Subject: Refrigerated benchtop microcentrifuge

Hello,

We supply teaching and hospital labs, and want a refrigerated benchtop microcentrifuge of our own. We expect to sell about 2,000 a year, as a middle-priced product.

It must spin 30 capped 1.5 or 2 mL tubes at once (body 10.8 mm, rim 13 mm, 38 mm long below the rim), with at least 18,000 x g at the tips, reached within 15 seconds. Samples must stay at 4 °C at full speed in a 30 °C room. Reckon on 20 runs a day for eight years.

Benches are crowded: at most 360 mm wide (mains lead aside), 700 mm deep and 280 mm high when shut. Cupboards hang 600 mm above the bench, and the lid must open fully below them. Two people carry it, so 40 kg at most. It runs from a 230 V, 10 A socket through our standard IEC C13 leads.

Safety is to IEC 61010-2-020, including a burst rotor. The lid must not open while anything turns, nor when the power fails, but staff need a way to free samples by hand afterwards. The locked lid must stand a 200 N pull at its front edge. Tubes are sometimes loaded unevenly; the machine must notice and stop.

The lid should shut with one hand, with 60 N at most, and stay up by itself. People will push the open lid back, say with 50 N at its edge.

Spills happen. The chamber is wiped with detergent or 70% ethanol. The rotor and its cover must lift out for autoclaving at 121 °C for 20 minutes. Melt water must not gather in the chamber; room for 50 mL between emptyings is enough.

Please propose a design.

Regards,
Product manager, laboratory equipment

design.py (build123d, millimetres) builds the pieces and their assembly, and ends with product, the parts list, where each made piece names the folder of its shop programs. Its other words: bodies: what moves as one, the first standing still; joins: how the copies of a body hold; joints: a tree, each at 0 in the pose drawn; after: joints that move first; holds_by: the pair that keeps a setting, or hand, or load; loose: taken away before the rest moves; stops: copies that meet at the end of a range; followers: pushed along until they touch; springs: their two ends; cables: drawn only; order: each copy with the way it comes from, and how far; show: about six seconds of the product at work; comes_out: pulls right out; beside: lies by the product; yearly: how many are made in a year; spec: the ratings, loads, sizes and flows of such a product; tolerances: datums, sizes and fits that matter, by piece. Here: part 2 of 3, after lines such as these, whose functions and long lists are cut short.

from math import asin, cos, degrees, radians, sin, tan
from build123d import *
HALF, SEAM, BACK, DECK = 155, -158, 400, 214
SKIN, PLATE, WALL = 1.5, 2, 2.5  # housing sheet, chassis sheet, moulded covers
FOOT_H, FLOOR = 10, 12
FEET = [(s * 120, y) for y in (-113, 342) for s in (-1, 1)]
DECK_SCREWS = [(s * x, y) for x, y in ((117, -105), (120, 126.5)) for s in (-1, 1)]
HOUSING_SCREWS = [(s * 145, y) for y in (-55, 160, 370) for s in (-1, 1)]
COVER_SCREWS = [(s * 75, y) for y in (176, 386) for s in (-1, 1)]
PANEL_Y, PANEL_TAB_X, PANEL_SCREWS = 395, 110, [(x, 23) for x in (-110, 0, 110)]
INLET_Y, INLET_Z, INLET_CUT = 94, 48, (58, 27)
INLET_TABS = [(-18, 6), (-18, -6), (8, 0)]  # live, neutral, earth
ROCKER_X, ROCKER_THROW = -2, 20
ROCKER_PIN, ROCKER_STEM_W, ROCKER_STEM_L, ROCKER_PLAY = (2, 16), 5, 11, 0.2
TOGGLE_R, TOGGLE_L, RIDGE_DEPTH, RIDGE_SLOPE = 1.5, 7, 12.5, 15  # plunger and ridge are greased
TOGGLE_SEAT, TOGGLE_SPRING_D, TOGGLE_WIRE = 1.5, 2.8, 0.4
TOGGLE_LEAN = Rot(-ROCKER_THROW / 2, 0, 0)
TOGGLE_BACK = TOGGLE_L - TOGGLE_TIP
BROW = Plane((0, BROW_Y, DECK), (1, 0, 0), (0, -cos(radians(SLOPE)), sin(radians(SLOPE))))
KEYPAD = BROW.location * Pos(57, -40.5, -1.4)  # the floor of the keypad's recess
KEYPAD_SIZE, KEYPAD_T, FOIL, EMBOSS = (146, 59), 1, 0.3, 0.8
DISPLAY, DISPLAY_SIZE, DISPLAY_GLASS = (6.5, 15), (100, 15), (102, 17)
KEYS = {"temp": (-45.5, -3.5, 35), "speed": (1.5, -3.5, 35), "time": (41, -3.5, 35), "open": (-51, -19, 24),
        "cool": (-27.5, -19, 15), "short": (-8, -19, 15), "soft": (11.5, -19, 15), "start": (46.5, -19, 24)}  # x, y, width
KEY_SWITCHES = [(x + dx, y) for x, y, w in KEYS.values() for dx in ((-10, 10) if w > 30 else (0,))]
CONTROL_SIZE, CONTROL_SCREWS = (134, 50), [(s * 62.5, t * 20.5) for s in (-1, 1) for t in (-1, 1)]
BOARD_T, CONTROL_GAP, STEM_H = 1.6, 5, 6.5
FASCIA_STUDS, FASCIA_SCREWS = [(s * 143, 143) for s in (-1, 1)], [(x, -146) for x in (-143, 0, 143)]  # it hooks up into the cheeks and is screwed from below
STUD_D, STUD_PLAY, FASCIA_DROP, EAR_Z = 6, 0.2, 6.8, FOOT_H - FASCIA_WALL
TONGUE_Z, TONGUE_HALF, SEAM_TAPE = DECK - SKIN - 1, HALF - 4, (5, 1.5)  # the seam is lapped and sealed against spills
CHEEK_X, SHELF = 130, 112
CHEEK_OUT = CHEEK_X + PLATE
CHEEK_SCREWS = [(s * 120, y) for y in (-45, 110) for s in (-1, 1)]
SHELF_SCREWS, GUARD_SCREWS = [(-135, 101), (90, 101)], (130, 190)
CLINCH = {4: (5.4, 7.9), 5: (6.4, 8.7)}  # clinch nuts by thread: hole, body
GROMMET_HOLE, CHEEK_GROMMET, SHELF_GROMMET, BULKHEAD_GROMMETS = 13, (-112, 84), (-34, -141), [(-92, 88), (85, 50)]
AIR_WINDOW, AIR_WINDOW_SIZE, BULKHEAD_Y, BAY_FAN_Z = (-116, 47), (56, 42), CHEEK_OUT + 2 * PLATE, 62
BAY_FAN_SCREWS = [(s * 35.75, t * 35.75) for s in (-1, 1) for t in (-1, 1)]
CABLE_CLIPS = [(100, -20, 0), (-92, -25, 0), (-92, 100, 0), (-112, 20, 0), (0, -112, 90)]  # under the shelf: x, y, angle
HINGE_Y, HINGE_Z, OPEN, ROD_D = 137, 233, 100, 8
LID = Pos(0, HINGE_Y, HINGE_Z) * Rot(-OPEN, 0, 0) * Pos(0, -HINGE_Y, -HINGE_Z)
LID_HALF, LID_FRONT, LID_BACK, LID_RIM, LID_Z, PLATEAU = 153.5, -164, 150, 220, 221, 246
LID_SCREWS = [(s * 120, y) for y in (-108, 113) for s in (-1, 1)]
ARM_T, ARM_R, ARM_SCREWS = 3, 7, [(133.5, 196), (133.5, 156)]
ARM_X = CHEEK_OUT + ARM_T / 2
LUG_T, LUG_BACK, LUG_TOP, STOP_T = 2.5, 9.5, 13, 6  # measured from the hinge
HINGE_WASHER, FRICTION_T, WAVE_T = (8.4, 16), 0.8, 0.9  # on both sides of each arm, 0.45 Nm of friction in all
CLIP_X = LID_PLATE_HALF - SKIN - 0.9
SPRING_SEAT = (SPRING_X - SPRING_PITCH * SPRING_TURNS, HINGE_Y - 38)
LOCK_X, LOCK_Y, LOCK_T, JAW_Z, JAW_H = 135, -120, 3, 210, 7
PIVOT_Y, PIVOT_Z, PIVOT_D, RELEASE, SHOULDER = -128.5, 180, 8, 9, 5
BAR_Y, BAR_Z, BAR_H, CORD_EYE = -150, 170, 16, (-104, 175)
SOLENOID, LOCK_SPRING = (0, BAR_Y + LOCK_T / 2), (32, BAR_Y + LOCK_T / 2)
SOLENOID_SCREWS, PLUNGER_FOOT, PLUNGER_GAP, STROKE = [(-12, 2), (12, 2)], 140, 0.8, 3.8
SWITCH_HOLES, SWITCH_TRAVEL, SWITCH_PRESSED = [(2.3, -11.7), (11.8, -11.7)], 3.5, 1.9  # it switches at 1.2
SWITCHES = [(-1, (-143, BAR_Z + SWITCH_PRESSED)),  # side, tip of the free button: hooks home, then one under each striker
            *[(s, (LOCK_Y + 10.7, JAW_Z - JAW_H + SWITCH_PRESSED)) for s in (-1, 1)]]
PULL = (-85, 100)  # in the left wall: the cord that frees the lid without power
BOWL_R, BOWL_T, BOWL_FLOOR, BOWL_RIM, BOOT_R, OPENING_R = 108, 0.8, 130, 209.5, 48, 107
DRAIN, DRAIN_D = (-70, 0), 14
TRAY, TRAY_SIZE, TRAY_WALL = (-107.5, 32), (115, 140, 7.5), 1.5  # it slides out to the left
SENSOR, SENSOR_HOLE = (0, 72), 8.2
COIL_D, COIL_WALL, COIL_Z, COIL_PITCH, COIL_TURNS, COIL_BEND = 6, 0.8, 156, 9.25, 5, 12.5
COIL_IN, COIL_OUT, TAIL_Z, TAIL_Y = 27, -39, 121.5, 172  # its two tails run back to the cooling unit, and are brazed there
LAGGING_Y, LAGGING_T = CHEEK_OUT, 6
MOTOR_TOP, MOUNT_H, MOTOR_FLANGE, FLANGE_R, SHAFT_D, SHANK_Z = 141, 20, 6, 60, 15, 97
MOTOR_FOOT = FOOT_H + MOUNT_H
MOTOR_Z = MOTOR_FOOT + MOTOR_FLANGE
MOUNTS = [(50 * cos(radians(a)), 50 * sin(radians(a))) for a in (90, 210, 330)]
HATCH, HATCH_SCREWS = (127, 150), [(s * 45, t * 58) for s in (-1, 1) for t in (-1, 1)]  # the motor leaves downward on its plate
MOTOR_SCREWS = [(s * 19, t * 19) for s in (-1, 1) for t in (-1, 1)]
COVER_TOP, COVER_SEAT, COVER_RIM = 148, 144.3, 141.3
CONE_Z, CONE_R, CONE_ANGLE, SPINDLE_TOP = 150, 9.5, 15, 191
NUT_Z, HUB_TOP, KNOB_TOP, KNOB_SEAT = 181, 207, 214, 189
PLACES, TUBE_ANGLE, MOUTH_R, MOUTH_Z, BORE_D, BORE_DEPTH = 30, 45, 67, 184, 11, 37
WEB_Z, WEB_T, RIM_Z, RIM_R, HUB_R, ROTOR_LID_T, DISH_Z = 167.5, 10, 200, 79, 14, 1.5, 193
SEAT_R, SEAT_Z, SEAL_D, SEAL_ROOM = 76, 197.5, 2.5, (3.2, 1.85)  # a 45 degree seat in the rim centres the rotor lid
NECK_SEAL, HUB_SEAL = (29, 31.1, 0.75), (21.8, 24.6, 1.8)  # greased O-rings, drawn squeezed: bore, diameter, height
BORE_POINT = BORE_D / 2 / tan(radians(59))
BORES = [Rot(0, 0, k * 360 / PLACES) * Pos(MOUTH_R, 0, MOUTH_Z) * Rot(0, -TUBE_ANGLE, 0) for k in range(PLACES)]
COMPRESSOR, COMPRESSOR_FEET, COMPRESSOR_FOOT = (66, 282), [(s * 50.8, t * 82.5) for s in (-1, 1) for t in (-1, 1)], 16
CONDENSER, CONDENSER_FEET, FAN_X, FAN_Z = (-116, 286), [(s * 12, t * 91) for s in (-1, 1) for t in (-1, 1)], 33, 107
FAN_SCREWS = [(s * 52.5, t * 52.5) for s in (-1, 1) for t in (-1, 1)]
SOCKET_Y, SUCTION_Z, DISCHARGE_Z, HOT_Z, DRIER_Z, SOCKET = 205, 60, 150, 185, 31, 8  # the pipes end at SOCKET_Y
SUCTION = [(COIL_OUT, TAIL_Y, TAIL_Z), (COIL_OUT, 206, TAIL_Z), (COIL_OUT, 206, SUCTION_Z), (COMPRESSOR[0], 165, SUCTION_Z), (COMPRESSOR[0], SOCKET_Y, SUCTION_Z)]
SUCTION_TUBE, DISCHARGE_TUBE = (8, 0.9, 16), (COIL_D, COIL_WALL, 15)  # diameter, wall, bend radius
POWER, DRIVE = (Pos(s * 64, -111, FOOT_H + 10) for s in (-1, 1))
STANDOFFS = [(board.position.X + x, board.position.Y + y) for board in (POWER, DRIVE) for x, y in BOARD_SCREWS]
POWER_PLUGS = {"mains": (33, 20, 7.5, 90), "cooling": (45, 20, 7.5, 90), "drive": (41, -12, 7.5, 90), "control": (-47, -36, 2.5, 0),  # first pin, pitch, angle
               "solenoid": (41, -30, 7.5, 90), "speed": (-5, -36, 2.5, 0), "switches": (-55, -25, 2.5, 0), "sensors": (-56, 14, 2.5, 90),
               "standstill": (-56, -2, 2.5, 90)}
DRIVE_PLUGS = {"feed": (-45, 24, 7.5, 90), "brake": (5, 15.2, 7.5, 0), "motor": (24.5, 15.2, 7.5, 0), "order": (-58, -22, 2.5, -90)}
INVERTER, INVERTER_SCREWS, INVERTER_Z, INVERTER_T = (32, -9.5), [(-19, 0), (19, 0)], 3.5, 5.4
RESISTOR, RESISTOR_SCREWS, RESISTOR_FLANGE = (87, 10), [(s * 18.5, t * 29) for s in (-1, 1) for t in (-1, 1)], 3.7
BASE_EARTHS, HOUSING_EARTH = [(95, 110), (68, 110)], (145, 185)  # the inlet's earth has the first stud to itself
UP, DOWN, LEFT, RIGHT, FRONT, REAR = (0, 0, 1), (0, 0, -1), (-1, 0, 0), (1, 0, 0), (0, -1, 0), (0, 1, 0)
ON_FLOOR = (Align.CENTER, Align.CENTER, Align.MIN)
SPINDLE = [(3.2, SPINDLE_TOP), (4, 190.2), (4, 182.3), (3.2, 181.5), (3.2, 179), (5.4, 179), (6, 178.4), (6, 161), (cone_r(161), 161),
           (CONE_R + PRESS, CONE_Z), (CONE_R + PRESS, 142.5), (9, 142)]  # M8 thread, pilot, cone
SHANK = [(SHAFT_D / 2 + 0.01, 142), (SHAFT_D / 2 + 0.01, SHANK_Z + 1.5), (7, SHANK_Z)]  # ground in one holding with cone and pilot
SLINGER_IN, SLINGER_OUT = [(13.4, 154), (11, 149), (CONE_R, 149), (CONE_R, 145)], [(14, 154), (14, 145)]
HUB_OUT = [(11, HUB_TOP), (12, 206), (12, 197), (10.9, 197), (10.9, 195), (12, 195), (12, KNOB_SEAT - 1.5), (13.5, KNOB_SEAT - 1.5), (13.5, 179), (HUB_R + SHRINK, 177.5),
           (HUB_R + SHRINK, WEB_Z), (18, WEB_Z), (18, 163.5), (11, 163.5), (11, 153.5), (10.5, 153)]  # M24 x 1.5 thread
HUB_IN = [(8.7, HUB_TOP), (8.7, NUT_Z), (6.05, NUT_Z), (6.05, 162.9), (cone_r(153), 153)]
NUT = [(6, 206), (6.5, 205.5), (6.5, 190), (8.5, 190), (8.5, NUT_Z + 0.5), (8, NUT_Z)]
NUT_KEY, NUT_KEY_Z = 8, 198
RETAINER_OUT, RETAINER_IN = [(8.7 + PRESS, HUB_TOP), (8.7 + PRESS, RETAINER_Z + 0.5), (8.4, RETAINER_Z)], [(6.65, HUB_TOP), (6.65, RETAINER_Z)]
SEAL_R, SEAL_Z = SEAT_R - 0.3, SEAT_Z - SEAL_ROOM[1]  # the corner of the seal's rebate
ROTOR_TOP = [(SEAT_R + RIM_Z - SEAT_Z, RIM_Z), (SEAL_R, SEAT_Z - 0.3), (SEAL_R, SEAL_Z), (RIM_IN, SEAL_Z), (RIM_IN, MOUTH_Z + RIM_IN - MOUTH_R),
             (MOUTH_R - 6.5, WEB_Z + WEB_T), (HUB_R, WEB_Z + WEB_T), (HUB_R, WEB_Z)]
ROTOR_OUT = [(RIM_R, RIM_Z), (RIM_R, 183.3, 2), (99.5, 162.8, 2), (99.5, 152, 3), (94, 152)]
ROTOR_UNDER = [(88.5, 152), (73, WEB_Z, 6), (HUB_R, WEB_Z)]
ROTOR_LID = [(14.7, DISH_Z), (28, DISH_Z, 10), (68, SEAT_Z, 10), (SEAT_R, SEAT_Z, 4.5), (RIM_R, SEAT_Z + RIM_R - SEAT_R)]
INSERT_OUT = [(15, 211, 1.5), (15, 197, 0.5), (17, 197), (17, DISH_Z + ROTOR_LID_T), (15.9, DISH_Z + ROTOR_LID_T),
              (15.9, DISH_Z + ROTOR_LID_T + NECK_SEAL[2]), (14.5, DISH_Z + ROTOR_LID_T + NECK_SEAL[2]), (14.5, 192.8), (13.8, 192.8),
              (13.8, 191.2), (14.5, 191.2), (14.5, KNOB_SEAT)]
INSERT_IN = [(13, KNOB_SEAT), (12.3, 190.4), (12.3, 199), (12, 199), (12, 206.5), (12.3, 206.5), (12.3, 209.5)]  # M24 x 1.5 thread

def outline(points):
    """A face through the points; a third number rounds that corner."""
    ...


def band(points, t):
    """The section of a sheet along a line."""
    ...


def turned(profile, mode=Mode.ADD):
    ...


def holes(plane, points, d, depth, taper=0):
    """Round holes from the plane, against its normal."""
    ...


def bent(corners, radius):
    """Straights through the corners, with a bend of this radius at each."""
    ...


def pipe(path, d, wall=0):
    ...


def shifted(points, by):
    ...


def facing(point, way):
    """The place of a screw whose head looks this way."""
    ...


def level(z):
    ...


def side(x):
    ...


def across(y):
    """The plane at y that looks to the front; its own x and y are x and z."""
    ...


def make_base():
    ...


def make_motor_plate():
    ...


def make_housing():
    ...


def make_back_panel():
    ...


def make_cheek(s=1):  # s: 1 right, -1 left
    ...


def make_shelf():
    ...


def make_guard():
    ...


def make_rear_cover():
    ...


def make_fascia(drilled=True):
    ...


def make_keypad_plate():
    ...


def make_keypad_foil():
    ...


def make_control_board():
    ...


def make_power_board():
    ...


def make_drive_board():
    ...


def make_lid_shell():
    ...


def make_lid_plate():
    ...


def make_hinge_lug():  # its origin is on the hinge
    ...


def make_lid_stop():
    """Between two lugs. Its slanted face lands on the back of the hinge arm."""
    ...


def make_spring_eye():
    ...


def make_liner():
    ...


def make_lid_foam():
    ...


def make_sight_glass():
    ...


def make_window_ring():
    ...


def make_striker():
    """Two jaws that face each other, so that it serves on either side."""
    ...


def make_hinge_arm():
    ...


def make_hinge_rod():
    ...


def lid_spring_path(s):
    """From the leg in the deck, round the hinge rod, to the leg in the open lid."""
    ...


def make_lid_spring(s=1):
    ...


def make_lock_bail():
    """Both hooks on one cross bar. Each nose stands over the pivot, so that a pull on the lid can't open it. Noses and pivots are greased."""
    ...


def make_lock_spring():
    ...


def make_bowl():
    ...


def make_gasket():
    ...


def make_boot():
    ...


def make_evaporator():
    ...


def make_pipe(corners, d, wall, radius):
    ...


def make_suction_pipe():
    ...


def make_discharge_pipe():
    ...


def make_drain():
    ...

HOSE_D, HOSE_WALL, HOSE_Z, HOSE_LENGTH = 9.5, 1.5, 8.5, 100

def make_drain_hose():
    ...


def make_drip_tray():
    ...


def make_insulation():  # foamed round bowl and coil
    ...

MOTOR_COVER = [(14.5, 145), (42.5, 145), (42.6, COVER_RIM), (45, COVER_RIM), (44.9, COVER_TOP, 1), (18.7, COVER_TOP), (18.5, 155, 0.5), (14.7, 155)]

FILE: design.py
def make_motor_cover():
    with BuildPart() as p:
        turned(MOTOR_COVER)
        with BuildSketch(level(145)), Locations(*MOTOR_SCREWS):
            Circle(6.3)
        extrude(amount=MOTOR_TOP - 145, taper=2)
        extrude(Plane.YZ * outline([(-18.3, COVER_TOP), (-18.1, 155), (-20, 155), (-20, COVER_TOP)]), 6, both=True, mode=Mode.SUBTRACT)  # a flat on the collar
        holes(level(COVER_TOP), MOTOR_SCREWS, 8.8, COVER_TOP - COVER_SEAT, taper=2)
        holes(level(COVER_TOP), MOTOR_SCREWS, 4.5, COVER_TOP - MOTOR_TOP)
    return p.part


def make_spindle():
    with BuildPart() as p:
        turned([(0, SPINDLE_TOP), *SPINDLE, *SHANK, (0, SHANK_Z)])
    return p.part


def make_slinger():
    with BuildPart() as p:
        turned(SLINGER_IN + SLINGER_OUT[::-1])
    return p.part


def make_rotor():
    with BuildPart() as p:
        turned(ROTOR_OUT + ROTOR_UNDER[:-1] + ROTOR_TOP[::-1])
        r = BORE_D / 2
        with BuildPart(mode=Mode.PRIVATE) as bore:  # tube 1.5/2 mL hole, with a lead-in
            turned([(0, 0.2), (r + 0.7, 0.2), (r, -0.5), (r, -BORE_DEPTH), (0, -BORE_DEPTH - BORE_POINT)])
        with Locations(*BORES):
            add(bore.part, mode=Mode.SUBTRACT)
    return p.part


def make_hub():
    with BuildPart() as p:
        turned(HUB_OUT + HUB_IN[::-1])
    return p.part


def make_rotor_nut():
    with BuildPart() as p:
        turned([(4, NUT[0][1]), *NUT, (4, NUT_Z)])
        with BuildSketch(level(NUT_KEY_Z)):
            RegularPolygon(NUT_KEY / 2 + 0.05, 6, major_radius=False)
        extrude(amount=NUT[0][1] - NUT_KEY_Z, mode=Mode.SUBTRACT)
    return p.part


def make_nut_retainer():
    with BuildPart() as p:
        turned(RETAINER_OUT + RETAINER_IN[::-1])
    return p.part


def make_rotor_lid():
    with BuildPart() as p:
        turned(band(ROTOR_LID, ROTOR_LID_T))
    return p.part


def make_knob_insert():
    with BuildPart() as p:
        turned([(0, INSERT_OUT[0][1]), *INSERT_OUT, *INSERT_IN, (0, INSERT_IN[-1][1])])
    return p.part


KNOB_R, KNOB_Z, LOBES = 26, 197, 8
KNOB_MARK = (14, 3, 1)  # a white bar under the lid's window: it blurs while the rotor turns
KNOB_ROOM = [(17.3, KNOB_Z), (20.3, KNOB_Z), (19.9, 211, 1), (17.7, 211, 1)]
INSERT_ROOM = [(0, INSERT_OUT[0][1]), *INSERT_OUT[:3], (INSERT_OUT[2][0], INSERT_OUT[-1][1]), (0, INSERT_OUT[-1][1])]


def make_knob_mark():
    with BuildPart() as p:
        with BuildSketch(level(KNOB_TOP)):
            RectangleRounded(*KNOB_MARK[:2], 1)
        extrude(amount=-KNOB_MARK[2], taper=2)
    return p.part


def make_knob():
    with BuildPart() as p:
        with BuildSketch(level(KNOB_TOP - 7)) as grip:
            Circle(KNOB_R)
            with PolarLocations(KNOB_R + 16, LOBES):
                Circle(18, mode=Mode.SUBTRACT)
            fillet(grip.vertices(), 4)
        extrude(amount=7, taper=2)
        turned([(0, KNOB_Z), (22.7, KNOB_Z), (23, KNOB_TOP - 7), (0, KNOB_TOP - 7)])
        turned(KNOB_ROOM, Mode.SUBTRACT)
        turned(INSERT_ROOM, Mode.SUBTRACT)
        add(make_knob_mark(), mode=Mode.SUBTRACT)
    return p.part


# ---------------------------------------------------------------- Bought parts

def make_ring(bore, d, h):
    with BuildPart() as p:
        Cylinder(d / 2, h, align=ON_FLOOR)
        Hole(bore / 2)
    return p.part


def make_turned(profile):
    with BuildPart() as p:
        turned(profile)
    return p.part


def make_screw(d, length, head_d, head_h):
    return make_turned([(0, -length), (d / 2, -length), (d / 2, 0), (head_d / 2, 0), (head_d / 2, head_h, head_h / 2), (0, head_h)])


def make_nut(d, flats, h):
    with BuildPart() as p:
        with BuildSketch():
            RegularPolygon(flats / 2, 6, major_radius=False)
            Circle(d / 2, mode=Mode.SUBTRACT)
        extrude(amount=h)
    return p.part


def make_clip(groove, d, t, gap):
    with BuildPart() as p:
        add(make_ring(groove, d, t))
        with Locations((d / 2, 0, 0)):
            Box(d, gap, 2 * t, mode=Mode.SUBTRACT)
    return p.part


def make_motor():
    low, top = MOTOR_FOOT, MOTOR_Z
    with BuildPart() as p:
        turned([(10.1, low), (FLANGE_R, low), (FLANGE_R, top), (42, top), (42, 62), (40, 62), (40, 112), (42, 112), (42, 136), (40.5, 136), (40.5, 139), (42, 139),
                (42, MOTOR_TOP), (10.1, MOTOR_TOP)])
        with BuildSketch(*[level(z) for z in range(48, 105, 8)]):  # cooling fins, cut back for screws and terminal box
            Circle(54)
            Circle(39, mode=Mode.SUBTRACT)
            with Locations(*MOUNTS):
                Circle(7, mode=Mode.SUBTRACT)
            with Locations((0, -50)):
                Rectangle(80, 26, mode=Mode.SUBTRACT)
        extrude(amount=2)
        with Locations((0, -44, 80)):
            Box(36, 14, 20)
        holes(level(MOTOR_TOP), MOTOR_SCREWS, 4, 10)
        holes(level(top), MOUNTS, 6.6, MOTOR_FLANGE)
        holes(level(top), [(-9, -52), (9, -52)], 3, MOTOR_FLANGE)
    return p.part


def make_motor_shaft():  # hollow at the top; its foot lies open in the lower end shield, for the press's anvil
    return make_turned([(0, MOTOR_FOOT), (10, MOTOR_FOOT), (10, SHANK[0][1]), (SHAFT_D / 2, SHANK[0][1]), (SHAFT_D / 2, SHANK_Z - 1), (0, SHANK_Z - 1)])


def make_sensor():
    return make_screw(8, 22, 13, 4)


def make_stud(sheet):
    shoulder = sheet + STUD_PLAY
    return make_turned([(0, -11), (2.1, -11), (2.1, 0), (STUD_D / 2, 0), (STUD_D / 2, shoulder), (5, shoulder), (5, shoulder + 2.5, 1), (0, shoulder + 2.5)])


def make_rotor_key():
    with BuildPart() as p:
        with BuildSketch(Plane.YZ):
            RegularPolygon(NUT_KEY / 2, 6, major_radius=False)
        extrude(amount=100)
        Cylinder(10, 80, rotation=(90, 0, 0))
    return p.part


def make_block(size, bolts, d):
    """A boxed part that stands on z = 0, with holes for its screws."""
    with BuildPart() as p:
        Box(*size, align=ON_FLOOR)
        fillet(p.edges().filter_by(Axis.Z), 1.5)
        holes(level(size[2]), bolts, d, size[2])
    return p.part


def make_clinch_nut(d):
    hole, body = (v / 2 for v in CLINCH[d])
    return make_turned([(d / 2, -0.9), (hole, -0.9), (hole, 0), (body, 0), (body, 2), (d / 2, 2)])


def make_cable_clip():
    with BuildPart() as p:
        with Locations((0, 0, -1)):
            Box(16, 16, 2)
        with Locations((0, 0, -8)):
            Box(12, 6, 13)
        holes(across(-3), [(0, -8)], 9, 6)
    return p.part


def make_release_plug():  # its rim lies flat on the wall, with a notch for a screwdriver
    with BuildPart() as p:
        turned([(0, 2), (5, 2), (8, 0.4), (8, 0), (4.9, 0), (4.9, -1.6), (5.4, -1.6), (4.5, -4.5), (0, -4.5)])
        with Locations((7.5, 0, 0.4)):
            Box(3.4, 4, 0.8, mode=Mode.SUBTRACT)
    return p.part


def make_solenoid():
    with BuildPart() as p:
        Box(40, 32, 52, align=ON_FLOOR)
        holes(level(52), [(0, 0)], 8.1, SHELF + 52 - PLUNGER_FOOT)
        holes(level(8), SOLENOID_SCREWS, 4, 8)
    return p.part


def make_switch():  # its origin is the tip of the free button
    with BuildPart() as p:
        with Locations((0, 7, -9.1)):
            Box(6.4, 20, 11)
        with Locations((0, -1, -16.1), (0, 15, -16.1)):
            Box(2, 0.6, 3)
        holes(side(3.2), SWITCH_HOLES, 2.3, 6.4)
        holes(Plane.XY, [(0, 0)], 2.6, 6 + SWITCH_TRAVEL)
    return p.part


def make_resistor():
    with BuildPart() as p:
        add(make_block((47.5, 97.7, RESISTOR_FLANGE), RESISTOR_SCREWS, 4.4))
        Box(27, 97.7, 24, align=ON_FLOOR)
        with Locations((0, 0, 12)):
            Box(3, 121, 3)
        with Locations((0, -30, 24)):  # its thermostat
            Box(14, 16, 6, align=ON_FLOOR)
    return p.part


def make_air_baffle():
    with BuildPart() as p:
        with BuildSketch(side(-20)), Locations((0, 110)):
            Rectangle(170, 180)
            Rectangle(150, 160, mode=Mode.SUBTRACT)
        extrude(amount=SKIN + 20 - HALF - CONDENSER[0])
    return p.part


def make_inverter():  # SDIP-25L
    with BuildPart() as p:
        add(Pos(0, 0, INVERTER_Z) * make_block((44.4, 22, INVERTER_T), INVERTER_SCREWS, 3.3))
        for s in (-1, 1):
            extrude(Plane.YZ * band([(s * 11, 6), (s * 12.4, 6), (s * 12.4, 0)], s * 0.5), 21, both=True)
    return p.part


def make_heat_sink():
    with BuildPart() as p:
        Box(54, 38, 46, align=ON_FLOOR)
        with Locations((0, 0, 7)), GridLocations(0, 7.3, 1, 5):
            Box(54, 5.8, 39, align=ON_FLOOR, mode=Mode.SUBTRACT)
        holes(level(7), INVERTER_SCREWS, 3, 7)
    return p.part


def make_compressor():
    with BuildPart() as p:
        with BuildSketch(level(25)):
            RectangleRounded(140, 150, 60)
        extrude(amount=169)
        fillet(p.edges().group_by(Axis.Z)[-1], 35)
        with Locations((0, 0, FLOOR + COMPRESSOR_FOOT - 1.5)):
            Box(124, 188, 3)
        with Locations(*[(x, y, FLOOR) for x, y in COMPRESSOR_FEET]):
            Cylinder(10, COMPRESSOR_FOOT, align=ON_FLOOR)
        holes(level(FLOOR + COMPRESSOR_FOOT), COMPRESSOR_FEET, 5.5, COMPRESSOR_FOOT)
        with Locations((0, 85, 130)):  # the charging stub, pinched shut
            Cylinder(3, 30, rotation=(90, 0, 0))
        with Locations((-78, 0, 90)):
            Box(24, 50, 60)
        mouth = across(SOCKET_Y - SOCKET - COMPRESSOR[1])
        for z, (d, wall, _) in ((SUCTION_Z, SUCTION_TUBE), (DISCHARGE_Z, DISCHARGE_TUBE)):
            with BuildSketch(mouth), Locations((0, z)):
                Circle(d / 2 + 1)
            extrude(amount=-15)
            holes(mouth, [(0, z)], d + 0.15, SOCKET)
            holes(mouth, [(0, z)], d - 2 * wall, 25)
    return p.part


def make_condenser():
    with BuildPart() as p:
        with Locations((0, 0, FLOOR + 4)):
            Box(40, 170, 184, align=ON_FLOOR)
        for s in (-1, 1):
            extrude(Plane.YZ * band([(s * 83, FLOOR + 4), (s * 83, FLOOR), (s * 98, FLOOR)], s * 2), 20, both=True)
        with BuildSketch(Plane.YZ), Locations((0, FAN_Z)), GridLocations(6, 0, 22, 1):
            Rectangle(4.5, 150)
        extrude(amount=20, both=True, mode=Mode.SUBTRACT)
        with BuildSketch(side(20)), Locations((0, FAN_Z + 1)):  # a shroud spreads the fan's air over all the fins
            Rectangle(170, 184)
        extrude(amount=FAN_X - 20)
        with BuildSketch(side(20)), Locations((0, FAN_Z)):
            Rectangle(166, 178)
            with Locations(*FAN_SCREWS):
                Circle(4, mode=Mode.SUBTRACT)
        extrude(amount=FAN_X - 22, mode=Mode.SUBTRACT)
        holes(side(FAN_X), [(0, FAN_Z)], 114, 2)
        holes(level(FLOOR + 2), CONDENSER_FEET, 4.5, 2)
        holes(side(FAN_X), shifted(FAN_SCREWS, (0, FAN_Z)), 4, 12)
        mouth = across(SOCKET_Y - SOCKET - CONDENSER[1])
        with BuildSketch(mouth), Locations((0, HOT_Z), (0, DRIER_Z)):
            Circle(4)
        extrude(amount=-8)
        holes(mouth, [(0, HOT_Z), (0, DRIER_Z)], COIL_D + 0.15, SOCKET)
        holes(mouth, [(0, HOT_Z), (0, DRIER_Z)], 4.6, 22)
        holes(level(HOT_Z), [(0, -73)], 4, HOT_Z - DRIER_Z)
    return p.part


def make_fan(size, depth, bolts):
    with BuildPart() as p:
        add(make_block((size, size, depth), bolts, 4.4))
        holes(level(depth), [(0, 0)], 0.95 * size, depth)
        Cylinder(0.2 * size, depth, align=ON_FLOOR)
        with Locations((0, 0, depth - 2)):
            Box(size - 2, 5, 4)
            Box(5, size - 2, 4)
        with Locations((0, 0, depth / 2 - 2)), PolarLocations(0.3 * size, 5):
            Box(0.28 * size, 0.25 * size, 1.5, rotation=(40, 0, 0))
    return p.part


def capillary_coil():
    """Its coil, and the corners from there to the evaporator."""
    coil = Plane((-80, 146, DRIER_Z + 18), DOWN, REAR) * Edge.make_helix(2.7, 21.6, 18, lefthand=True)
    return coil, [coil @ 1, coil @ 1 + (coil % 1) * 65, Vector(COIL_IN, TAIL_Y + 16, TAIL_Z)]


def make_capillary():  # its end is swaged up to fill the evaporator
    coil, corners = capillary_coil()
    a = coil @ 0 - (coil % 0) * ((coil @ 0).X - CONDENSER[0]) / (coil % 0).X
    with BuildPart() as p:
        pipe(Wire([*bent([(a.X, SOCKET_Y - 45, a.Z), a, coil @ 0], 8), coil, *bent([*corners, (COIL_IN, TAIL_Y - 6, TAIL_Z)], 10)]), 2, 0.6)
        with Locations(facing((COIL_IN, TAIL_Y + 2, TAIL_Z), FRONT)):
            add(make_ring(1.5, COIL_D - 2 * COIL_WALL - 0.15, 7.5))
    return p.part


def make_feed_lagging():
    low, top = capillary_coil()[1][1:]
    return make_pipe([(COIL_IN, LAGGING_Y, TAIL_Z), top, top + (low - top).normalized() * 42], COIL_D + 2 * LAGGING_T, LAGGING_T, 10)


def make_suction_lagging():
    d, _, radius = SUCTION_TUBE
    corners = [(COIL_OUT, LAGGING_Y, TAIL_Z), *SUCTION[1:-1], (COMPRESSOR[0], SOCKET_Y - SOCKET, SUCTION_Z)]
    return make_pipe(corners, d + 2 * LAGGING_T, LAGGING_T, radius)


def make_inlet():  # IEC 60320 C14 with switch and fuse drawer; z points out of the housing
    wall = ROCKER_STEM_L * sin(radians(ROCKER_THROW / 2)) + ROCKER_STEM_W / 2 * cos(radians(ROCKER_THROW / 2))
    floor = -RIDGE_DEPTH - wall * tan(radians(RIDGE_SLOPE))
    with BuildPart() as p:
        with BuildSketch():
            RectangleRounded(62, 30, 3)
        extrude(amount=2.5)
        with Locations((0, 0, -18)):
            Box(*INLET_CUT, 36)
        with Locations(*[(x, y, -36) for x, y in INLET_TABS]):
            Box(6.3, 0.8, 14)
        with Locations((0, 0, -SKIN - 1.1)):
            Box(20, INLET_CUT[1] + 1.3, 2)
        with BuildSketch(level(2.5)), Locations((18, 0)):
            add(outline([(8, -12, 2), (8, 12, 2), (-3, 12), (-8, 7), (-8, -7), (-3, -12)]))
        extrude(amount=-17, mode=Mode.SUBTRACT)
        with Locations((20, -7, -8), (20, 7, -8), (16, 0, -8)):
            Box(4, 2, 14)
        with Locations((ROCKER_X, 0, 0)):
            Box(13, 19, 12, mode=Mode.SUBTRACT)
            Cylinder((ROCKER_PIN[0] + ROCKER_PLAY) / 2, ROCKER_PIN[1] + 2 * ROCKER_PLAY, rotation=(0, 90, 0), mode=Mode.SUBTRACT)
        well = outline([(-wall, 0), (-wall, floor), (0, -RIDGE_DEPTH), (wall, floor), (wall, 0)])
        extrude(side(ROCKER_X) * well, ROCKER_STEM_W / 2 + 0.5, both=True, mode=Mode.SUBTRACT)
        with Locations((-20, 0, 2.5)):
            Box(14, 22, 1.5)
    return p.part


def make_rocker():
    with BuildPart() as p:
        extrude(Plane.YZ * outline([(-8, -1), (0, -6), (8, -1), (8.5, 3), (0, 3.5), (-8, 6.5)]), 6.4, both=True)
        Cylinder(ROCKER_PIN[0] / 2, ROCKER_PIN[1], rotation=(0, 90, 0))
        with BuildSketch(Plane(TOGGLE_LEAN)):
            Rectangle(ROCKER_STEM_W, ROCKER_STEM_W)
        extrude(amount=-ROCKER_STEM_L)
        holes(Plane(TOGGLE_LEAN).offset(TOGGLE_SEAT), [(0, 0)], 2 * TOGGLE_R + ROCKER_PLAY, TOGGLE_SEAT + ROCKER_STEM_L)
    return p.part


def make_rocker_plunger():  # z = 0 under its spring
    with BuildPart() as p:
        with Locations((0, 0, TOGGLE_R - TOGGLE_L)):
            Cylinder(TOGGLE_R, TOGGLE_L - TOGGLE_R, align=ON_FLOOR)
            Sphere(TOGGLE_R)
    return p.part


def make_rocker_spring():
    return make_ring(TOGGLE_SPRING_D - 2 * TOGGLE_WIRE, TOGGLE_SPRING_D, TOGGLE_SEAT - TOGGLE_BACK)


def make_connector():  # IEC 60320 C13, on the mains cord
    with BuildPart() as p:
        extrude(level(2.5) * outline([(7.8, -11.8, 2), (7.8, 11.8, 2), (-2.9, 11.8), (-7.8, 6.9), (-7.8, -6.9), (-2.9, -11.8)]), -16.9)
        with BuildSketch(level(2.5)):
            RectangleRounded(19, 27, 4)
        extrude(amount=30, taper=5)
        turned([(0, 32), (6.5, 32), (5, 56), (0, 56)])
        with Locations((2, -7, -8), (2, 7, -8), (-2, 0, -8)):
            Box(4, 1.96, 14.5, mode=Mode.SUBTRACT)
    return p.part


def make_mains_plug():  # CEE 7/7
    with BuildPart() as p:
        turned([(0, 0), (18, 0), (18, 18), (6, 40), (5, 55), (0, 55)])
        with Locations((-9.5, 0, -19), (9.5, 0, -19)):
            Cylinder(2.4, 19, align=ON_FLOOR)
    return p.part


def make_tube():  # 1.5 mL, capped; z = 0 under its rim
    with BuildPart() as p:
        turned([(0, 2.5), (6.5, 2.5), (6.5, 0), (5.4, 0), (5.4, -20), (2, -38, 1.5), (0, -38)])
        turned([(0, 0), (4.5, 0), (4.5, -20), (1.3, -37), (0, -37)], Mode.SUBTRACT)
    return p.part


# Screws: standard, diameter, length, head diameter, head height
M3, M4, M5, TAPPING = (5.6, 2.4), (8, 3.1), (9.5, 3.7), (8, 3.5)
SCREWS = {"Foot screw": ("ISO7045", 4, 10, *M4), "Cheek screw": ("ISO7045", 4, 6, *M4), "Shelf screw": ("ISO7045", 4, 6, *M4),
          "Guard screw": ("ISO7045", 4, 6, *M4), "Arm screw": ("ISO7045", 5, 8, *M5), "Housing screw": ("ISO7045", 4, 6, *M4),
          "Deck screw": ("ISO7380", 4, 6, 7.6, 2.2), "Panel screw": ("ISO7045", 4, 6, *M4), "Cover screw": ("TAPPING", 4.2, 13, *TAPPING),
          "Fascia screw": ("ISO7045", 4, 8, *M4), "Lid screw": ("TAPPING", 4.2, 13, *TAPPING), "Mount screw": ("ISO7380", 6, 8, 10.5, 3.3),
          "Motor screw": ("ISO4762", 6, 12, 10, 6), "Motor cover screw": ("ISO7045", 4, 10, *M4), "Compressor screw": ("ISO7045", 5, 20, *M5),
          "Condenser screw": ("ISO7045", 4, 6, *M4), "Fan screw": ("ISO7045", 4, 45, *M4), "Board screw": ("ISO7045", 3, 6, *M3),
          "Control board screw": ("ISO7045", 3, 6, *M3), "Resistor screw": ("ISO7045", 4, 8, *M4),
          "Solenoid screw": ("ISO7045", 4, 8, *M4), "Switch screw": ("ISO7045", 2, 10, 4, 1.6), "Imbalance screw": ("ISO7045", 3, 12, *M3),
          "Inverter screw": ("ISO7045", 3, 12, *M3), "Hatch screw": ("ISO7045", 4, 8, *M4), "Bay fan screw": ("ISO7045", 4, 30, *M4)}
# Screws on the motor, the cooling unit, the lock and the hinge arms go in with thread locker


def screws(name, places):
    screw = make_screw(*SCREWS[name][1:])
    return [place * screw for place in places]


def on(z, points, way=UP):
    return [facing((x, y, z), way) for x, y in points]


def on_sides(x, points, sides=(-1, 1), out=1):
    return [facing((s * x, y, z), (s * out, 0, 0)) for s in sides for y, z in points]


def on_back(y, points, way=REAR):
    return [facing((x, y, z), way) for x, z in points]


INLET = Plane((HALF, INLET_Y, INLET_Z), REAR, RIGHT).location
ROCKER = INLET * Pos(ROCKER_X, 0)
TOGGLE = ROCKER * TOGGLE_LEAN
CONTROL = KEYPAD * Pos(0, 0, -CONTROL_GAP - BOARD_T)
FAN = Plane((CONDENSER[0] + FAN_X, CONDENSER[1], FAN_Z), REAR, RIGHT).location
BAY_FAN = Plane((0, BULKHEAD_Y, BAY_FAN_Z), RIGHT, REAR).location
SWITCH_AT = [Pos(s * (CHEEK_OUT + 3.2), *tip) for s, tip in SWITCHES]
INVERTER_AT = DRIVE * Pos(*INVERTER, BOARD_T)
EARTHS = [*(Pos(*at, FLOOR) for at in BASE_EARTHS), Pos(*HOUSING_EARTH, FLOOR + SKIN)]
MAINS_PLUG = (60, 520, 18)
CHEEKS = {-1: "Left cheek", 1: "Right cheek"}
CLINCHED = [  # sheet, thread, places
    ("Base", 4, on(FLOOR, FEET + HATCH_SCREWS + FASCIA_SCREWS) + on(FOOT_H, shifted(CONDENSER_FEET, CONDENSER) + shifted(RESISTOR_SCREWS, RESISTOR), DOWN) + on_back(PANEL_Y - PLATE, PANEL_SCREWS, FRONT)),
    ("Base", 5, on(FOOT_H, shifted(COMPRESSOR_FEET, COMPRESSOR), DOWN)),
    ("Housing", 4, on(FLOOR + SKIN, HOUSING_SCREWS)),
    ("Shelf", 4, on_sides(CHEEK_X - PLATE, SHELF_SCREWS, out=-1) + on_back(BULKHEAD_Y - PLATE, shifted(BAY_FAN_SCREWS, (0, BAY_FAN_Z)), FRONT)),
    *[(name, 4, on(FLOOR + PLATE, CHEEK_SCREWS[s > 0::2]) + on(DECK - SKIN - PLATE, DECK_SCREWS[s > 0::2], DOWN)) for s, name in CHEEKS.items()],
    *[(name, 5, on_sides(CHEEK_X, ARM_SCREWS, [s], out=-1)) for s, name in CHEEKS.items()]]
NUTS = {name: [(sheet, place) for sheet, size, places in CLINCHED if size == d for place in places] for name, d in (("Clinch nut", 4), ("Large clinch nut", 5))}

if __name__ == "__main__":
    foot = make_turned([(2.25, FOOT_H), (15, FOOT_H), (13, 0, 2), (5, 0), (5, 4.5), (2.25, 4.5)])
    mount = make_turned([(3, 0), (10, 0), (10, MOUNT_H), (3, MOUNT_H), (3, MOUNT_H - 6), (0, MOUNT_H - 6), (0, 6), (3, 6)])
    pivot = make_turned([(0, -11), (3, -11), (3, 0), (PIVOT_D / 2, 0), (PIVOT_D / 2, SHOULDER), (6.5, SHOULDER), (6.5, SHOULDER + 5.5), (0, SHOULDER + 5.5)])
    plug = make_release_plug()
    arm_faces = [facing((s * ARM_X + t * ARM_T / 2, HINGE_Y, HINGE_Z), (t, 0, 0)) for s in (-1, 1) for t in (-1, 1)]
    grommet = make_turned([(5, 2), (8.5, 2), (8.5, 0), (GROMMET_HOLE / 2, 0), (GROMMET_HOLE / 2, -PLATE), (8.5, -PLATE), (8.5, -PLATE - 2), (5, -PLATE - 2)])
    drier = make_turned([(2.3, 0), (3, 0), (3, 12), (8, 17), (8, 42), (2, 47), (2, 51), (1.05, 51), (1.05, 46), (7, 41), (7, 18), (2.3, 13)])
    button = make_turned([(0, 0), (1.25, 0, 0.5), (1.25, -6), (0, -6)])
    key_switch = make_block((6, 6, 3.5), [(0, 0)], 3.55)
    key_stem = make_turned([(0, 1), (1.75, 1), (1.75, STEM_H, 0.3), (0, STEM_H)])

    striker, arm, lug, switch, tube = make_striker(), make_hinge_arm(), make_hinge_lug(), make_switch(), make_tube()
    assembly = Compound(children=[
        Location() * make_base(),  # Base-1
        *[Pos(x, y) * foot for x, y in FEET],  # Foot
        *screws("Foot screw", on(4.5, FEET, DOWN)),  # Foot screw
        Location() * make_cheek(-1),  # Left cheek-1
        Location() * make_cheek(1),  # Right cheek-1
        *screws("Cheek screw", on(FOOT_H, CHEEK_SCREWS, DOWN)),  # Cheek screw
        Location() * make_shelf(),  # Shelf-1
        *screws("Shelf screw", on_sides(CHEEK_OUT, SHELF_SCREWS)),  # Shelf screw
        Location() * make_guard(),  # Guard-1
        *screws("Guard screw", on_sides(CHEEK_OUT, [(0, z) for z in GUARD_SCREWS])),  # Guard screw
        Location() * make_housing(),  # Housing-1
        *[place * make_clinch_nut(4) for _, place in NUTS["Clinch nut"]],  # Clinch nut
        *[place * make_clinch_nut(5) for _, place in NUTS["Large clinch nut"]],  # Large clinch nut
        *[place * grommet for place in on_sides(CHEEK_OUT, [CHEEK_GROMMET]) + on(SHELF, [SHELF_GROMMET]) + on_back(BULKHEAD_Y, BULKHEAD_GROMMETS)],  # Grommet
        BAY_FAN * make_fan(80, 25, BAY_FAN_SCREWS),  # Bay fan-1
        *screws("Bay fan screw", [BAY_FAN * place for place in on(25, BAY_FAN_SCREWS)]),  # Bay fan screw
        *[Pos(x, y, SHELF - PLATE) * Rot(0, 0, angle) * make_cable_clip() for x, y, angle in CABLE_CLIPS],  # Cable clip
        *screws("Housing screw", on(FOOT_H, HOUSING_SCREWS, DOWN)),  # Housing screw
        *screws("Deck screw", on(DECK, DECK_SCREWS)),  # Deck screw
        Location() * make_rear_cover(),  # Rear cover-1
        *[place * make_stud(SKIN) for place in on(DECK, COVER_SCREWS[:2], DOWN)],  # Cover stud
        *screws("Cover screw", on(DECK - SKIN, COVER_SCREWS[2:], DOWN)),  # Cover screw
        Location() * make_back_panel(),  # Back panel-1
        *screws("Panel screw", on_back(PANEL_Y + SKIN + 0.5, PANEL_SCREWS)),  # Panel screw
        Location() * make_fascia(),  # Fascia-1
        Pos(0, SEAM + SEAM_TAPE[0] / 2, TONGUE_Z) * Box(2 * TONGUE_HALF, *SEAM_TAPE, align=ON_FLOOR),  # Seam tape-1
        *[place * make_stud(PLATE) for place in on_back(SEAM, FASCIA_STUDS)],  # Fascia stud
        *screws("Fascia screw", on(EAR_Z + 0.1, FASCIA_SCREWS, DOWN)),  # Fascia screw
        KEYPAD * make_keypad_plate(),  # Keypad plate-1
        KEYPAD * Pos(0, 0, KEYPAD_T) * make_keypad_foil(),  # Keypad foil-1
        *[KEYPAD * place * make_ring(3, 4.2, KEYPAD_T + CONTROL_GAP) for place in on(KEYPAD_T, CONTROL_SCREWS, DOWN)],  # Keypad standoff
        CONTROL * make_control_board(),  # Control board-1
        *[CONTROL * place * key_switch for place in on(BOARD_T, KEY_SWITCHES)],  # Key switch
        *[CONTROL * place * key_stem for place in on(BOARD_T, KEY_SWITCHES)],  # Key stem
        *screws("Control board screw", [CONTROL * place for place in on(0, CONTROL_SCREWS, DOWN)]),  # Control board screw
        CONTROL * Pos(*DISPLAY, BOARD_T) * Box(*DISPLAY_GLASS, CONTROL_GAP + KEYPAD_T, align=ON_FLOOR),  # Display-1
        *[place * make_ring(3, 4.2, 10) for place in on(FOOT_H, STANDOFFS)],  # Base standoff
        POWER * make_power_board(),  # Power board-1
        DRIVE * make_drive_board(),  # Drive board-1
        *screws("Board screw", on(POWER.position.Z + BOARD_T, STANDOFFS)),  # Board screw
        INVERTER_AT * make_inverter(),  # Inverter module-1
        INVERTER_AT * Pos(0, 0, INVERTER_Z + INVERTER_T) * make_heat_sink(),  # Heat sink-1
        *screws("Inverter screw", [INVERTER_AT * place for place in on(INVERTER_Z, INVERTER_SCREWS, DOWN)]),  # Inverter screw
        Pos(*RESISTOR, FLOOR) * make_resistor(),  # Brake resistor-1
        *screws("Resistor screw", on(FLOOR + RESISTOR_FLANGE, shifted(RESISTOR_SCREWS, RESISTOR))),  # Resistor screw
        *[place * Pos(0, -4) * make_block((9, 18, 0.8), [(0, 4)], 4.3) for place in EARTHS],  # Earth tag
        *[place * make_ring(4.3, 8, 0.5) for place in [at * Pos(0, 0, 0.8) for at in EARTHS] + on_back(PANEL_Y + SKIN, PANEL_SCREWS)],  # Toothed washer
        *[place * Cylinder(2, 10, align=ON_FLOOR) for place in on(FOOT_H, BASE_EARTHS) + on(FLOOR, [HOUSING_EARTH])],  # Earth stud
        *[place * Pos(0, 0, 1.3) * make_nut(4, 7, 3.2) for place in EARTHS],  # Earth nut
        INLET * make_inlet(),  # Mains inlet-1
        ROCKER * make_rocker(),  # Rocker-1
        TOGGLE * Pos(0, 0, TOGGLE_BACK) * make_rocker_plunger(),  # Rocker plunger-1
        TOGGLE * Pos(0, 0, TOGGLE_BACK) * make_rocker_spring(),  # Rocker spring-1
        INLET * Pos(18, 0) * make_connector(),  # Cord connector-1
        Plane(MAINS_PLUG, REAR, RIGHT).location * make_mains_plug(),  # Mains plug-1
        Pos(0, 0, FOOT_H - PLATE) * make_motor_plate(),  # Motor plate-1
        *screws("Hatch screw", on(FOOT_H - PLATE, HATCH_SCREWS, DOWN)),  # Hatch screw
        *[Pos(x, y, FOOT_H) * mount for x, y in MOUNTS],  # Motor mount
        *[place * make_ring(6.4, 11, 0.7) for place in on(FOOT_H - PLATE, MOUNTS, DOWN) + on(MOTOR_Z, MOUNTS)],  # Mount washer
        *screws("Mount screw", on(FOOT_H - PLATE - 0.7, MOUNTS, DOWN)),  # Mount screw
        Location() * make_motor(),  # Motor-1
        Location() * make_motor_shaft(),  # Motor shaft-1
        *screws("Motor screw", on(MOTOR_Z + 0.7, MOUNTS)),  # Motor screw
        Pos(0, -52, MOTOR_Z) * make_block((26, 12, 7), [(-9, 0), (9, 0)], 3.3),  # Imbalance sensor-1
        *screws("Imbalance screw", on(MOTOR_Z + 7, [(-9, -52), (9, -52)])),  # Imbalance screw
        Location() * make_spindle(),  # Spindle-1
        Location() * make_slinger(),  # Slinger-1
        Location() * make_motor_cover(),  # Motor cover-1
        *screws("Motor cover screw", on(COVER_SEAT, MOTOR_SCREWS)),  # Motor cover screw
        Location() * make_boot(),  # Boot-1
        Location() * make_bowl(),  # Bowl-1
        Location() * make_evaporator(),  # Evaporator-1
        Location() * make_insulation(),  # Insulation-1
        Location() * make_gasket(),  # Gasket-1
        Pos(*DRAIN) * make_drain(),  # Drain-1
        Pos(*DRAIN, HOSE_Z) * make_drain_hose(),  # Drain hose-1
        Pos(*TRAY) * make_drip_tray(),  # Drip tray-1
        Pos(*SENSOR, BOWL_FLOOR) * make_sensor(),  # Temperature sensor-1
        Pos(*SENSOR, BOWL_FLOOR - BOWL_T - 4) * make_nut(8, 13, 4),  # Sensor nut-1
        Pos(*COMPRESSOR) * make_compressor(),  # Compressor-1
        *screws("Compressor screw", on(FLOOR + COMPRESSOR_FOOT, shifted(COMPRESSOR_FEET, COMPRESSOR))),  # Compressor screw
        Pos(*CONDENSER) * make_condenser(),  # Condenser-1
        *screws("Condenser screw", on(FLOOR + 2, shifted(CONDENSER_FEET, CONDENSER))),  # Condenser screw
        Pos(*CONDENSER) * make_air_baffle(),  # Air baffle-1
        FAN * make_fan(120, 38, FAN_SCREWS),  # Fan-1
        *screws("Fan screw", [FAN * place for place in on(38, FAN_SCREWS)]),  # Fan screw
        facing((CONDENSER[0], SOCKET_Y, DRIER_Z), FRONT) * drier,  # Drier-1
        Location() * make_capillary(),  # Capillary-1
        Location() * make_suction_pipe(),  # Suction pipe-1
        Location() * make_suction_lagging(),  # Suction lagging-1
        Location() * make_feed_lagging(),  # Feed lagging-1
        Location() * make_discharge_pipe(),  # Discharge pipe-1
        Location() * make_lock_bail(),  # Lock bail-1
        *[place * pivot for place in on_sides(CHEEK_OUT, [(PIVOT_Y, PIVOT_Z)])],  # Pivot screw
        *[place * make_nut(6, 10, 7) for place in on_sides(CHEEK_X, [(PIVOT_Y, PIVOT_Z)], out=-1)],  # Pivot nut
        Pos(*LOCK_SPRING, SHELF) * make_lock_spring(),  # Lock spring-1
        Pos(*SOLENOID, SHELF) * make_solenoid(),  # Solenoid-1
        Pos(*SOLENOID, PLUNGER_FOOT) * Cylinder(4, BAR_Z - PLUNGER_GAP - PLUNGER_FOOT, align=ON_FLOOR),  # Plunger-1
        *screws("Solenoid screw", on(SHELF - PLATE, shifted(SOLENOID_SCREWS, SOLENOID), DOWN)),  # Solenoid screw
        *[place * switch for place in SWITCH_AT],  # Lock switch
        *[place * button for place in (SWITCH_AT[0] * Pos(0, 0, -SWITCH_PRESSED), *SWITCH_AT[1:])],  # Switch button
        *screws("Switch screw", [place for s, tip in SWITCHES for place in on_sides(CHEEK_OUT + 6.4, shifted(SWITCH_HOLES, tip), [s])]),  # Switch screw
        facing((-HALF, *PULL), LEFT) * plug,  # Release plug-1
        *[Pos(s * ARM_X, 0) * arm for s in (-1, 1)],  # Hinge arm
        *screws("Arm screw", on_sides(CHEEK_OUT + ARM_T, ARM_SCREWS)),  # Arm screw
        facing((0, HINGE_Y, HINGE_Z), RIGHT) * make_hinge_rod(),  # Hinge rod-1
        *[place * make_ring(*HINGE_WASHER, FRICTION_T) for place in arm_faces],  # Friction washer
        *[place * Pos(0, 0, FRICTION_T) * make_ring(*HINGE_WASHER, WAVE_T) for place in arm_faces],  # Wave washer
        *[Plane((s * CLIP_X, HINGE_Y, HINGE_Z), FRONT, (s, 0, 0)).location * make_clip(6, 12, 0.7, 5.2) for s in (-1, 1)],  # Rod clip
        Location() * make_lid_spring(-1),  # Left lid spring-1
        Location() * make_lid_spring(1),  # Right lid spring-1
        LID * make_lid_plate(),  # Lid plate-1
        *[LID * Pos(s * LOCK_X, LOCK_Y) * striker for s in (-1, 1)],  # Striker
        *[LID * Pos(s * ARM_X + t * (STOP_T + LUG_T) / 2, HINGE_Y, HINGE_Z) * lug for s in (-1, 1) for t in (-1, 1)],  # Hinge lug
        *[LID * Pos(s * ARM_X, HINGE_Y, HINGE_Z) * make_lid_stop() for s in (-1, 1)],  # Lid stop
        *[LID * Pos(s * SPRING_SEAT[0], SPRING_SEAT[1]) * make_spring_eye() for s in (-1, 1)],  # Spring eye
        LID * make_liner(),  # Liner-1
        LID * Pos(0, 0, LID_Z + SKIN) * make_lid_foam(),  # Lid foam-1
        LID * make_window_ring(),  # Window ring-1
        LID * make_lid_shell(),  # Lid shell-1
        LID * make_sight_glass(),  # Sight glass-1
        *screws("Lid screw", [LID * place for place in on(LID_Z, LID_SCREWS, DOWN)]),  # Lid screw
        Location() * make_rotor(),  # Rotor-1
        Location() * make_hub(),  # Hub-1
        Location() * make_rotor_nut(),  # Rotor nut-1
        Location() * make_nut_retainer(),  # Nut retainer-1
        Pos(0, 0, (SEAL_Z + SEAT_Z) / 2) * Torus(SEAL_R - SEAL_D / 2, SEAL_D / 2),  # Rotor seal-1
        Pos(0, 0, HUB_OUT[4][1] + 0.1) * make_ring(*HUB_SEAL),  # Hub seal-1
        *[place * Pos(0, 0, 0.22) * tube for place in BORES[::PLACES // 2]],  # Tube
        Location() * make_rotor_lid(),  # Rotor lid-1
        Location() * make_knob_insert(),  # Knob insert-1
        Location() * make_knob(),  # Knob-1
        Location() * make_knob_mark(),  # Knob mark-1
        Pos(0, 0, DISH_Z + ROTOR_LID_T) * make_ring(*NECK_SEAL),  # Neck seal-1
        Pos(0, 0, INSERT_OUT[-3][1]) * make_clip(27.6, 34, 1.5, 3),  # Knob circlip-1
        Pos(-110, 470, 10) * Rot(0, 3.4, 0) * make_rotor_key(),  # Rotor key-1
    ])


def made(name, material, finish, **more):
    return {name: {"folder": name.lower().replace(" ", "_"), "material": material, "finish": finish, **more}}


def bought(name, what, finish=None, **more):
    return {name: {"bought": what, **({"finish": finish} if finish else {}), **more}}


def thread(male, d, pitch, z0, z1, at=(0, 0)):
    return {"male": male, "d": d, "pitch": pitch, "from": [*at, z0], "to": [*at, z1]}


def each(name, count):
    return [f"{name}-{k + 1}" for k in range(count)]


def put(copies, way=None, travel=30, **more):
    return {"put": [copies] if isinstance(copies, str) else copies, **({"from": list(way), "travel": travel} if way else {}), **more}


def both_sides(name, count, travel=20):
    """Copies that go in from the left, then those from the right."""
    return [put(each(name, count)[:count // 2], LEFT, travel), put(each(name, count)[count // 2:], RIGHT, travel)]


def group(name, *steps):
    return {"group": name, "steps": list(steps)}


def clinched(sheet):
    """The steps that make up a sheet with its nuts."""
    return [put(sheet + "-1"), *[put(f"{name}-{k}", Plane(place).z_dir, 8) for name in NUTS for k, (host, place) in enumerate(NUTS[name], 1) if host == sheet]]


def earthed(n):
    return [put(f"Earth stud-{n}", DOWN), *[put(f"{name}-{n}", UP, 12) for name in ("Earth tag", "Toothed washer", "Earth nut")]]


def spot(place, *point):
    return (place * Pos(*point)).position


def pin(plug, number):
    board, (x, y, pitch, angle) = (POWER, POWER_PLUGS[plug]) if plug in POWER_PLUGS else (DRIVE, DRIVE_PLUGS[plug])
    return spot(board * Pos(x, y) * Rot(0, 0, angle), pitch * (number - 1), 0, BOARD_T + (14 if pitch > 5 else 7))


def cable(finish, d, *points, first="frame"):
    points = [Vector(p) for p in points]
    ways = [(b - a).normalized() for a, b in zip(points[:1] + points, points[1:] + points[-1:])]
    return {"d": d, "finish": finish + " rubber", "through": [[first if p is points[0] else "frame", p, way] for p, way in zip(points, ways)]}


def loom(plug, first, d, colours, ends, *way):
    """Wires that rise from a plug's pins and run side by side to their terminals."""
    return [cable(colour, d, *[pin(plug, first + k) + (0, 0, z) for z in (0, 12, 32)], *[Vector(p) + Vector(k, k, k) * d * 0.8 for p in way], end)
            for k, (colour, end) in enumerate(zip(colours.split() * len(ends), ends))]


def through(s, dy, dz):
    """A wire's way outward through the grommet of a cheek."""
    return [(s * (CHEEK_X + dx), CHEEK_GROMMET[0] + dy, CHEEK_GROMMET[1] + dz) for dx in (-7, 1, 9)]


def clip(n):
    """The way through a cable clip."""
    x, y, angle = CABLE_CLIPS[n]
    return [spot(Pos(x, y, SHELF - 11) * Rot(0, 0, -angle), 0, d, 0) for d in (-10, 0, 10)]


def through_bulkhead(n, dx, dz):
    """A wire's way backward through a grommet of the bulkhead."""
    x, z = BULKHEAD_GROMMETS[n]
    return [Vector(x + dx, BULKHEAD_Y + dy, z + dz) for dy in (-9, -1, 7)]


def act(name, joint, start, end, grip, at, by, curve, **more):
    return {"act": name, "joint": joint, "from": start, "to": end, "grip": grip, "at": at, "by": by, "curve": curve, "source": "worked", **more}


def key_press(name):
    n = KEY_SWITCHES.index(KEYS[name][:2]) + 1
    top = spot(CONTROL, *KEYS[name][:2], BOARD_T + STEM_H)
    return act("key press", f"key {n}", 0, KEY_TRAVEL, f"Key stem-{n}", top, ["the bought switch's snap dome, under the foil"], [[0, 0.5], [0.15, 2.8], [KEY_TRAVEL, 2]])


GREY, WHITE, BLACK, ZINC, ANODISED = "#d9dad3 paint", "#d9dad3 plastic", "black plastic", "zinc steel", "#1d1d22 anodised"
LID_OUT, KEYPAD_OUT = Plane(LID).z_dir, BROW.z_dir
SPRING_TIPS = {s: sorted((lid_spring_path(s) @ u for u in (0, 1)), key=lambda v: v.Z) for s in (-1, 1)}
NUT_OFF, KNOB_OFF, KEY_TRAVEL = 8 * 360, 6 * 360, 0.25
INLET_ENDS = [spot(INLET, x, y, -43) for x, y in INLET_TABS]
MAINS_EARTH, BONDING, HOUSING_END = (spot(place, 0, -11, 0.8) for place in EARTHS)
HOME_ENDS, LEFT_ENDS, RIGHT_ENDS = ([spot(place, 0, y, -17.6) for y in (-1, 15)] for place in SWITCH_AT)
THERMOSTAT_ENDS = [(RESISTOR[0] + x, RESISTOR[1] - 30, FLOOR + 30) for x in (4, -4)]
FAN_ENDS = [spot(FAN, -56, z, 38) for z in (39, 35)]
LID_WELDED = each("Striker", 2) + each("Hinge lug", 4) + each("Spring eye", 2)
CIRCUIT = ["Compressor", "Discharge pipe", "Condenser", "Drier", "Capillary", "Evaporator", "Suction pipe", "Compressor"]

product = {
    "name": "Refrigerated microcentrifuge, 30 x 1.5/2 mL",
    "yearly": 2000,
    "pieces": {
        **made("Base", "galvanised steel DX51D", ZINC), **made("Left cheek", "galvanised steel DX51D", ZINC),
        **made("Right cheek", "galvanised steel DX51D", ZINC), **made("Shelf", "galvanised steel DX51D", ZINC),
        **made("Guard", "mild steel S235", ZINC), **made("Housing", "steel DC01", GREY), **made("Back panel", "steel DC01", GREY),
        **made("Rear cover", "ABS V0", WHITE), **made("Fascia", "ABS V0", WHITE),
        **made("Keypad plate", "aluminium 5052-H32", "aluminium"), **made("Keypad foil", "PET", "#c3c8d4 plastic"),
        **made("Control board", "FR4", "green plastic"), **made("Power board", "FR4", "green plastic"), **made("Drive board", "FR4", "green plastic"),
        **made("Spindle", "stainless steel 420", "stainless steel", threads=[thread(True, 8, 1.25, SPINDLE_TOP, 181.5)]),
        **made("Slinger", "stainless steel 303", "stainless steel"), **made("Motor cover", "PBT-GF30", "#b9bab6 plastic"),
        **made("Boot", "rubber EPDM", "black rubber"), **made("Gasket", "foam", "black rubber"),  # the gasket's foam is EPDM sponge
        **made("Bowl", "stainless steel 304", "stainless steel"), **made("Evaporator", "copper", "copper"),
        **made("Insulation", "foam", "#d8c98e plastic"), **made("Drain", "PVC", "#e4e2cc plastic"),  # the insulation's foam is rigid polyurethane
        **made("Drain hose", "silicone", "white rubber", tube=HOSE_D), **made("Drip tray", "PP", WHITE), **made("Motor plate", "galvanised steel DX51D", ZINC),
        **made("Suction pipe", "copper", "copper"), **made("Discharge pipe", "copper", "copper"),
        **made("Lock bail", "stainless steel 420", "stainless steel"), **made("Lock spring", "stainless steel 304", "stainless steel"),
        **made("Hinge arm", "stainless steel 304", "stainless steel"), **made("Hinge rod", "stainless steel 303", "stainless steel"),
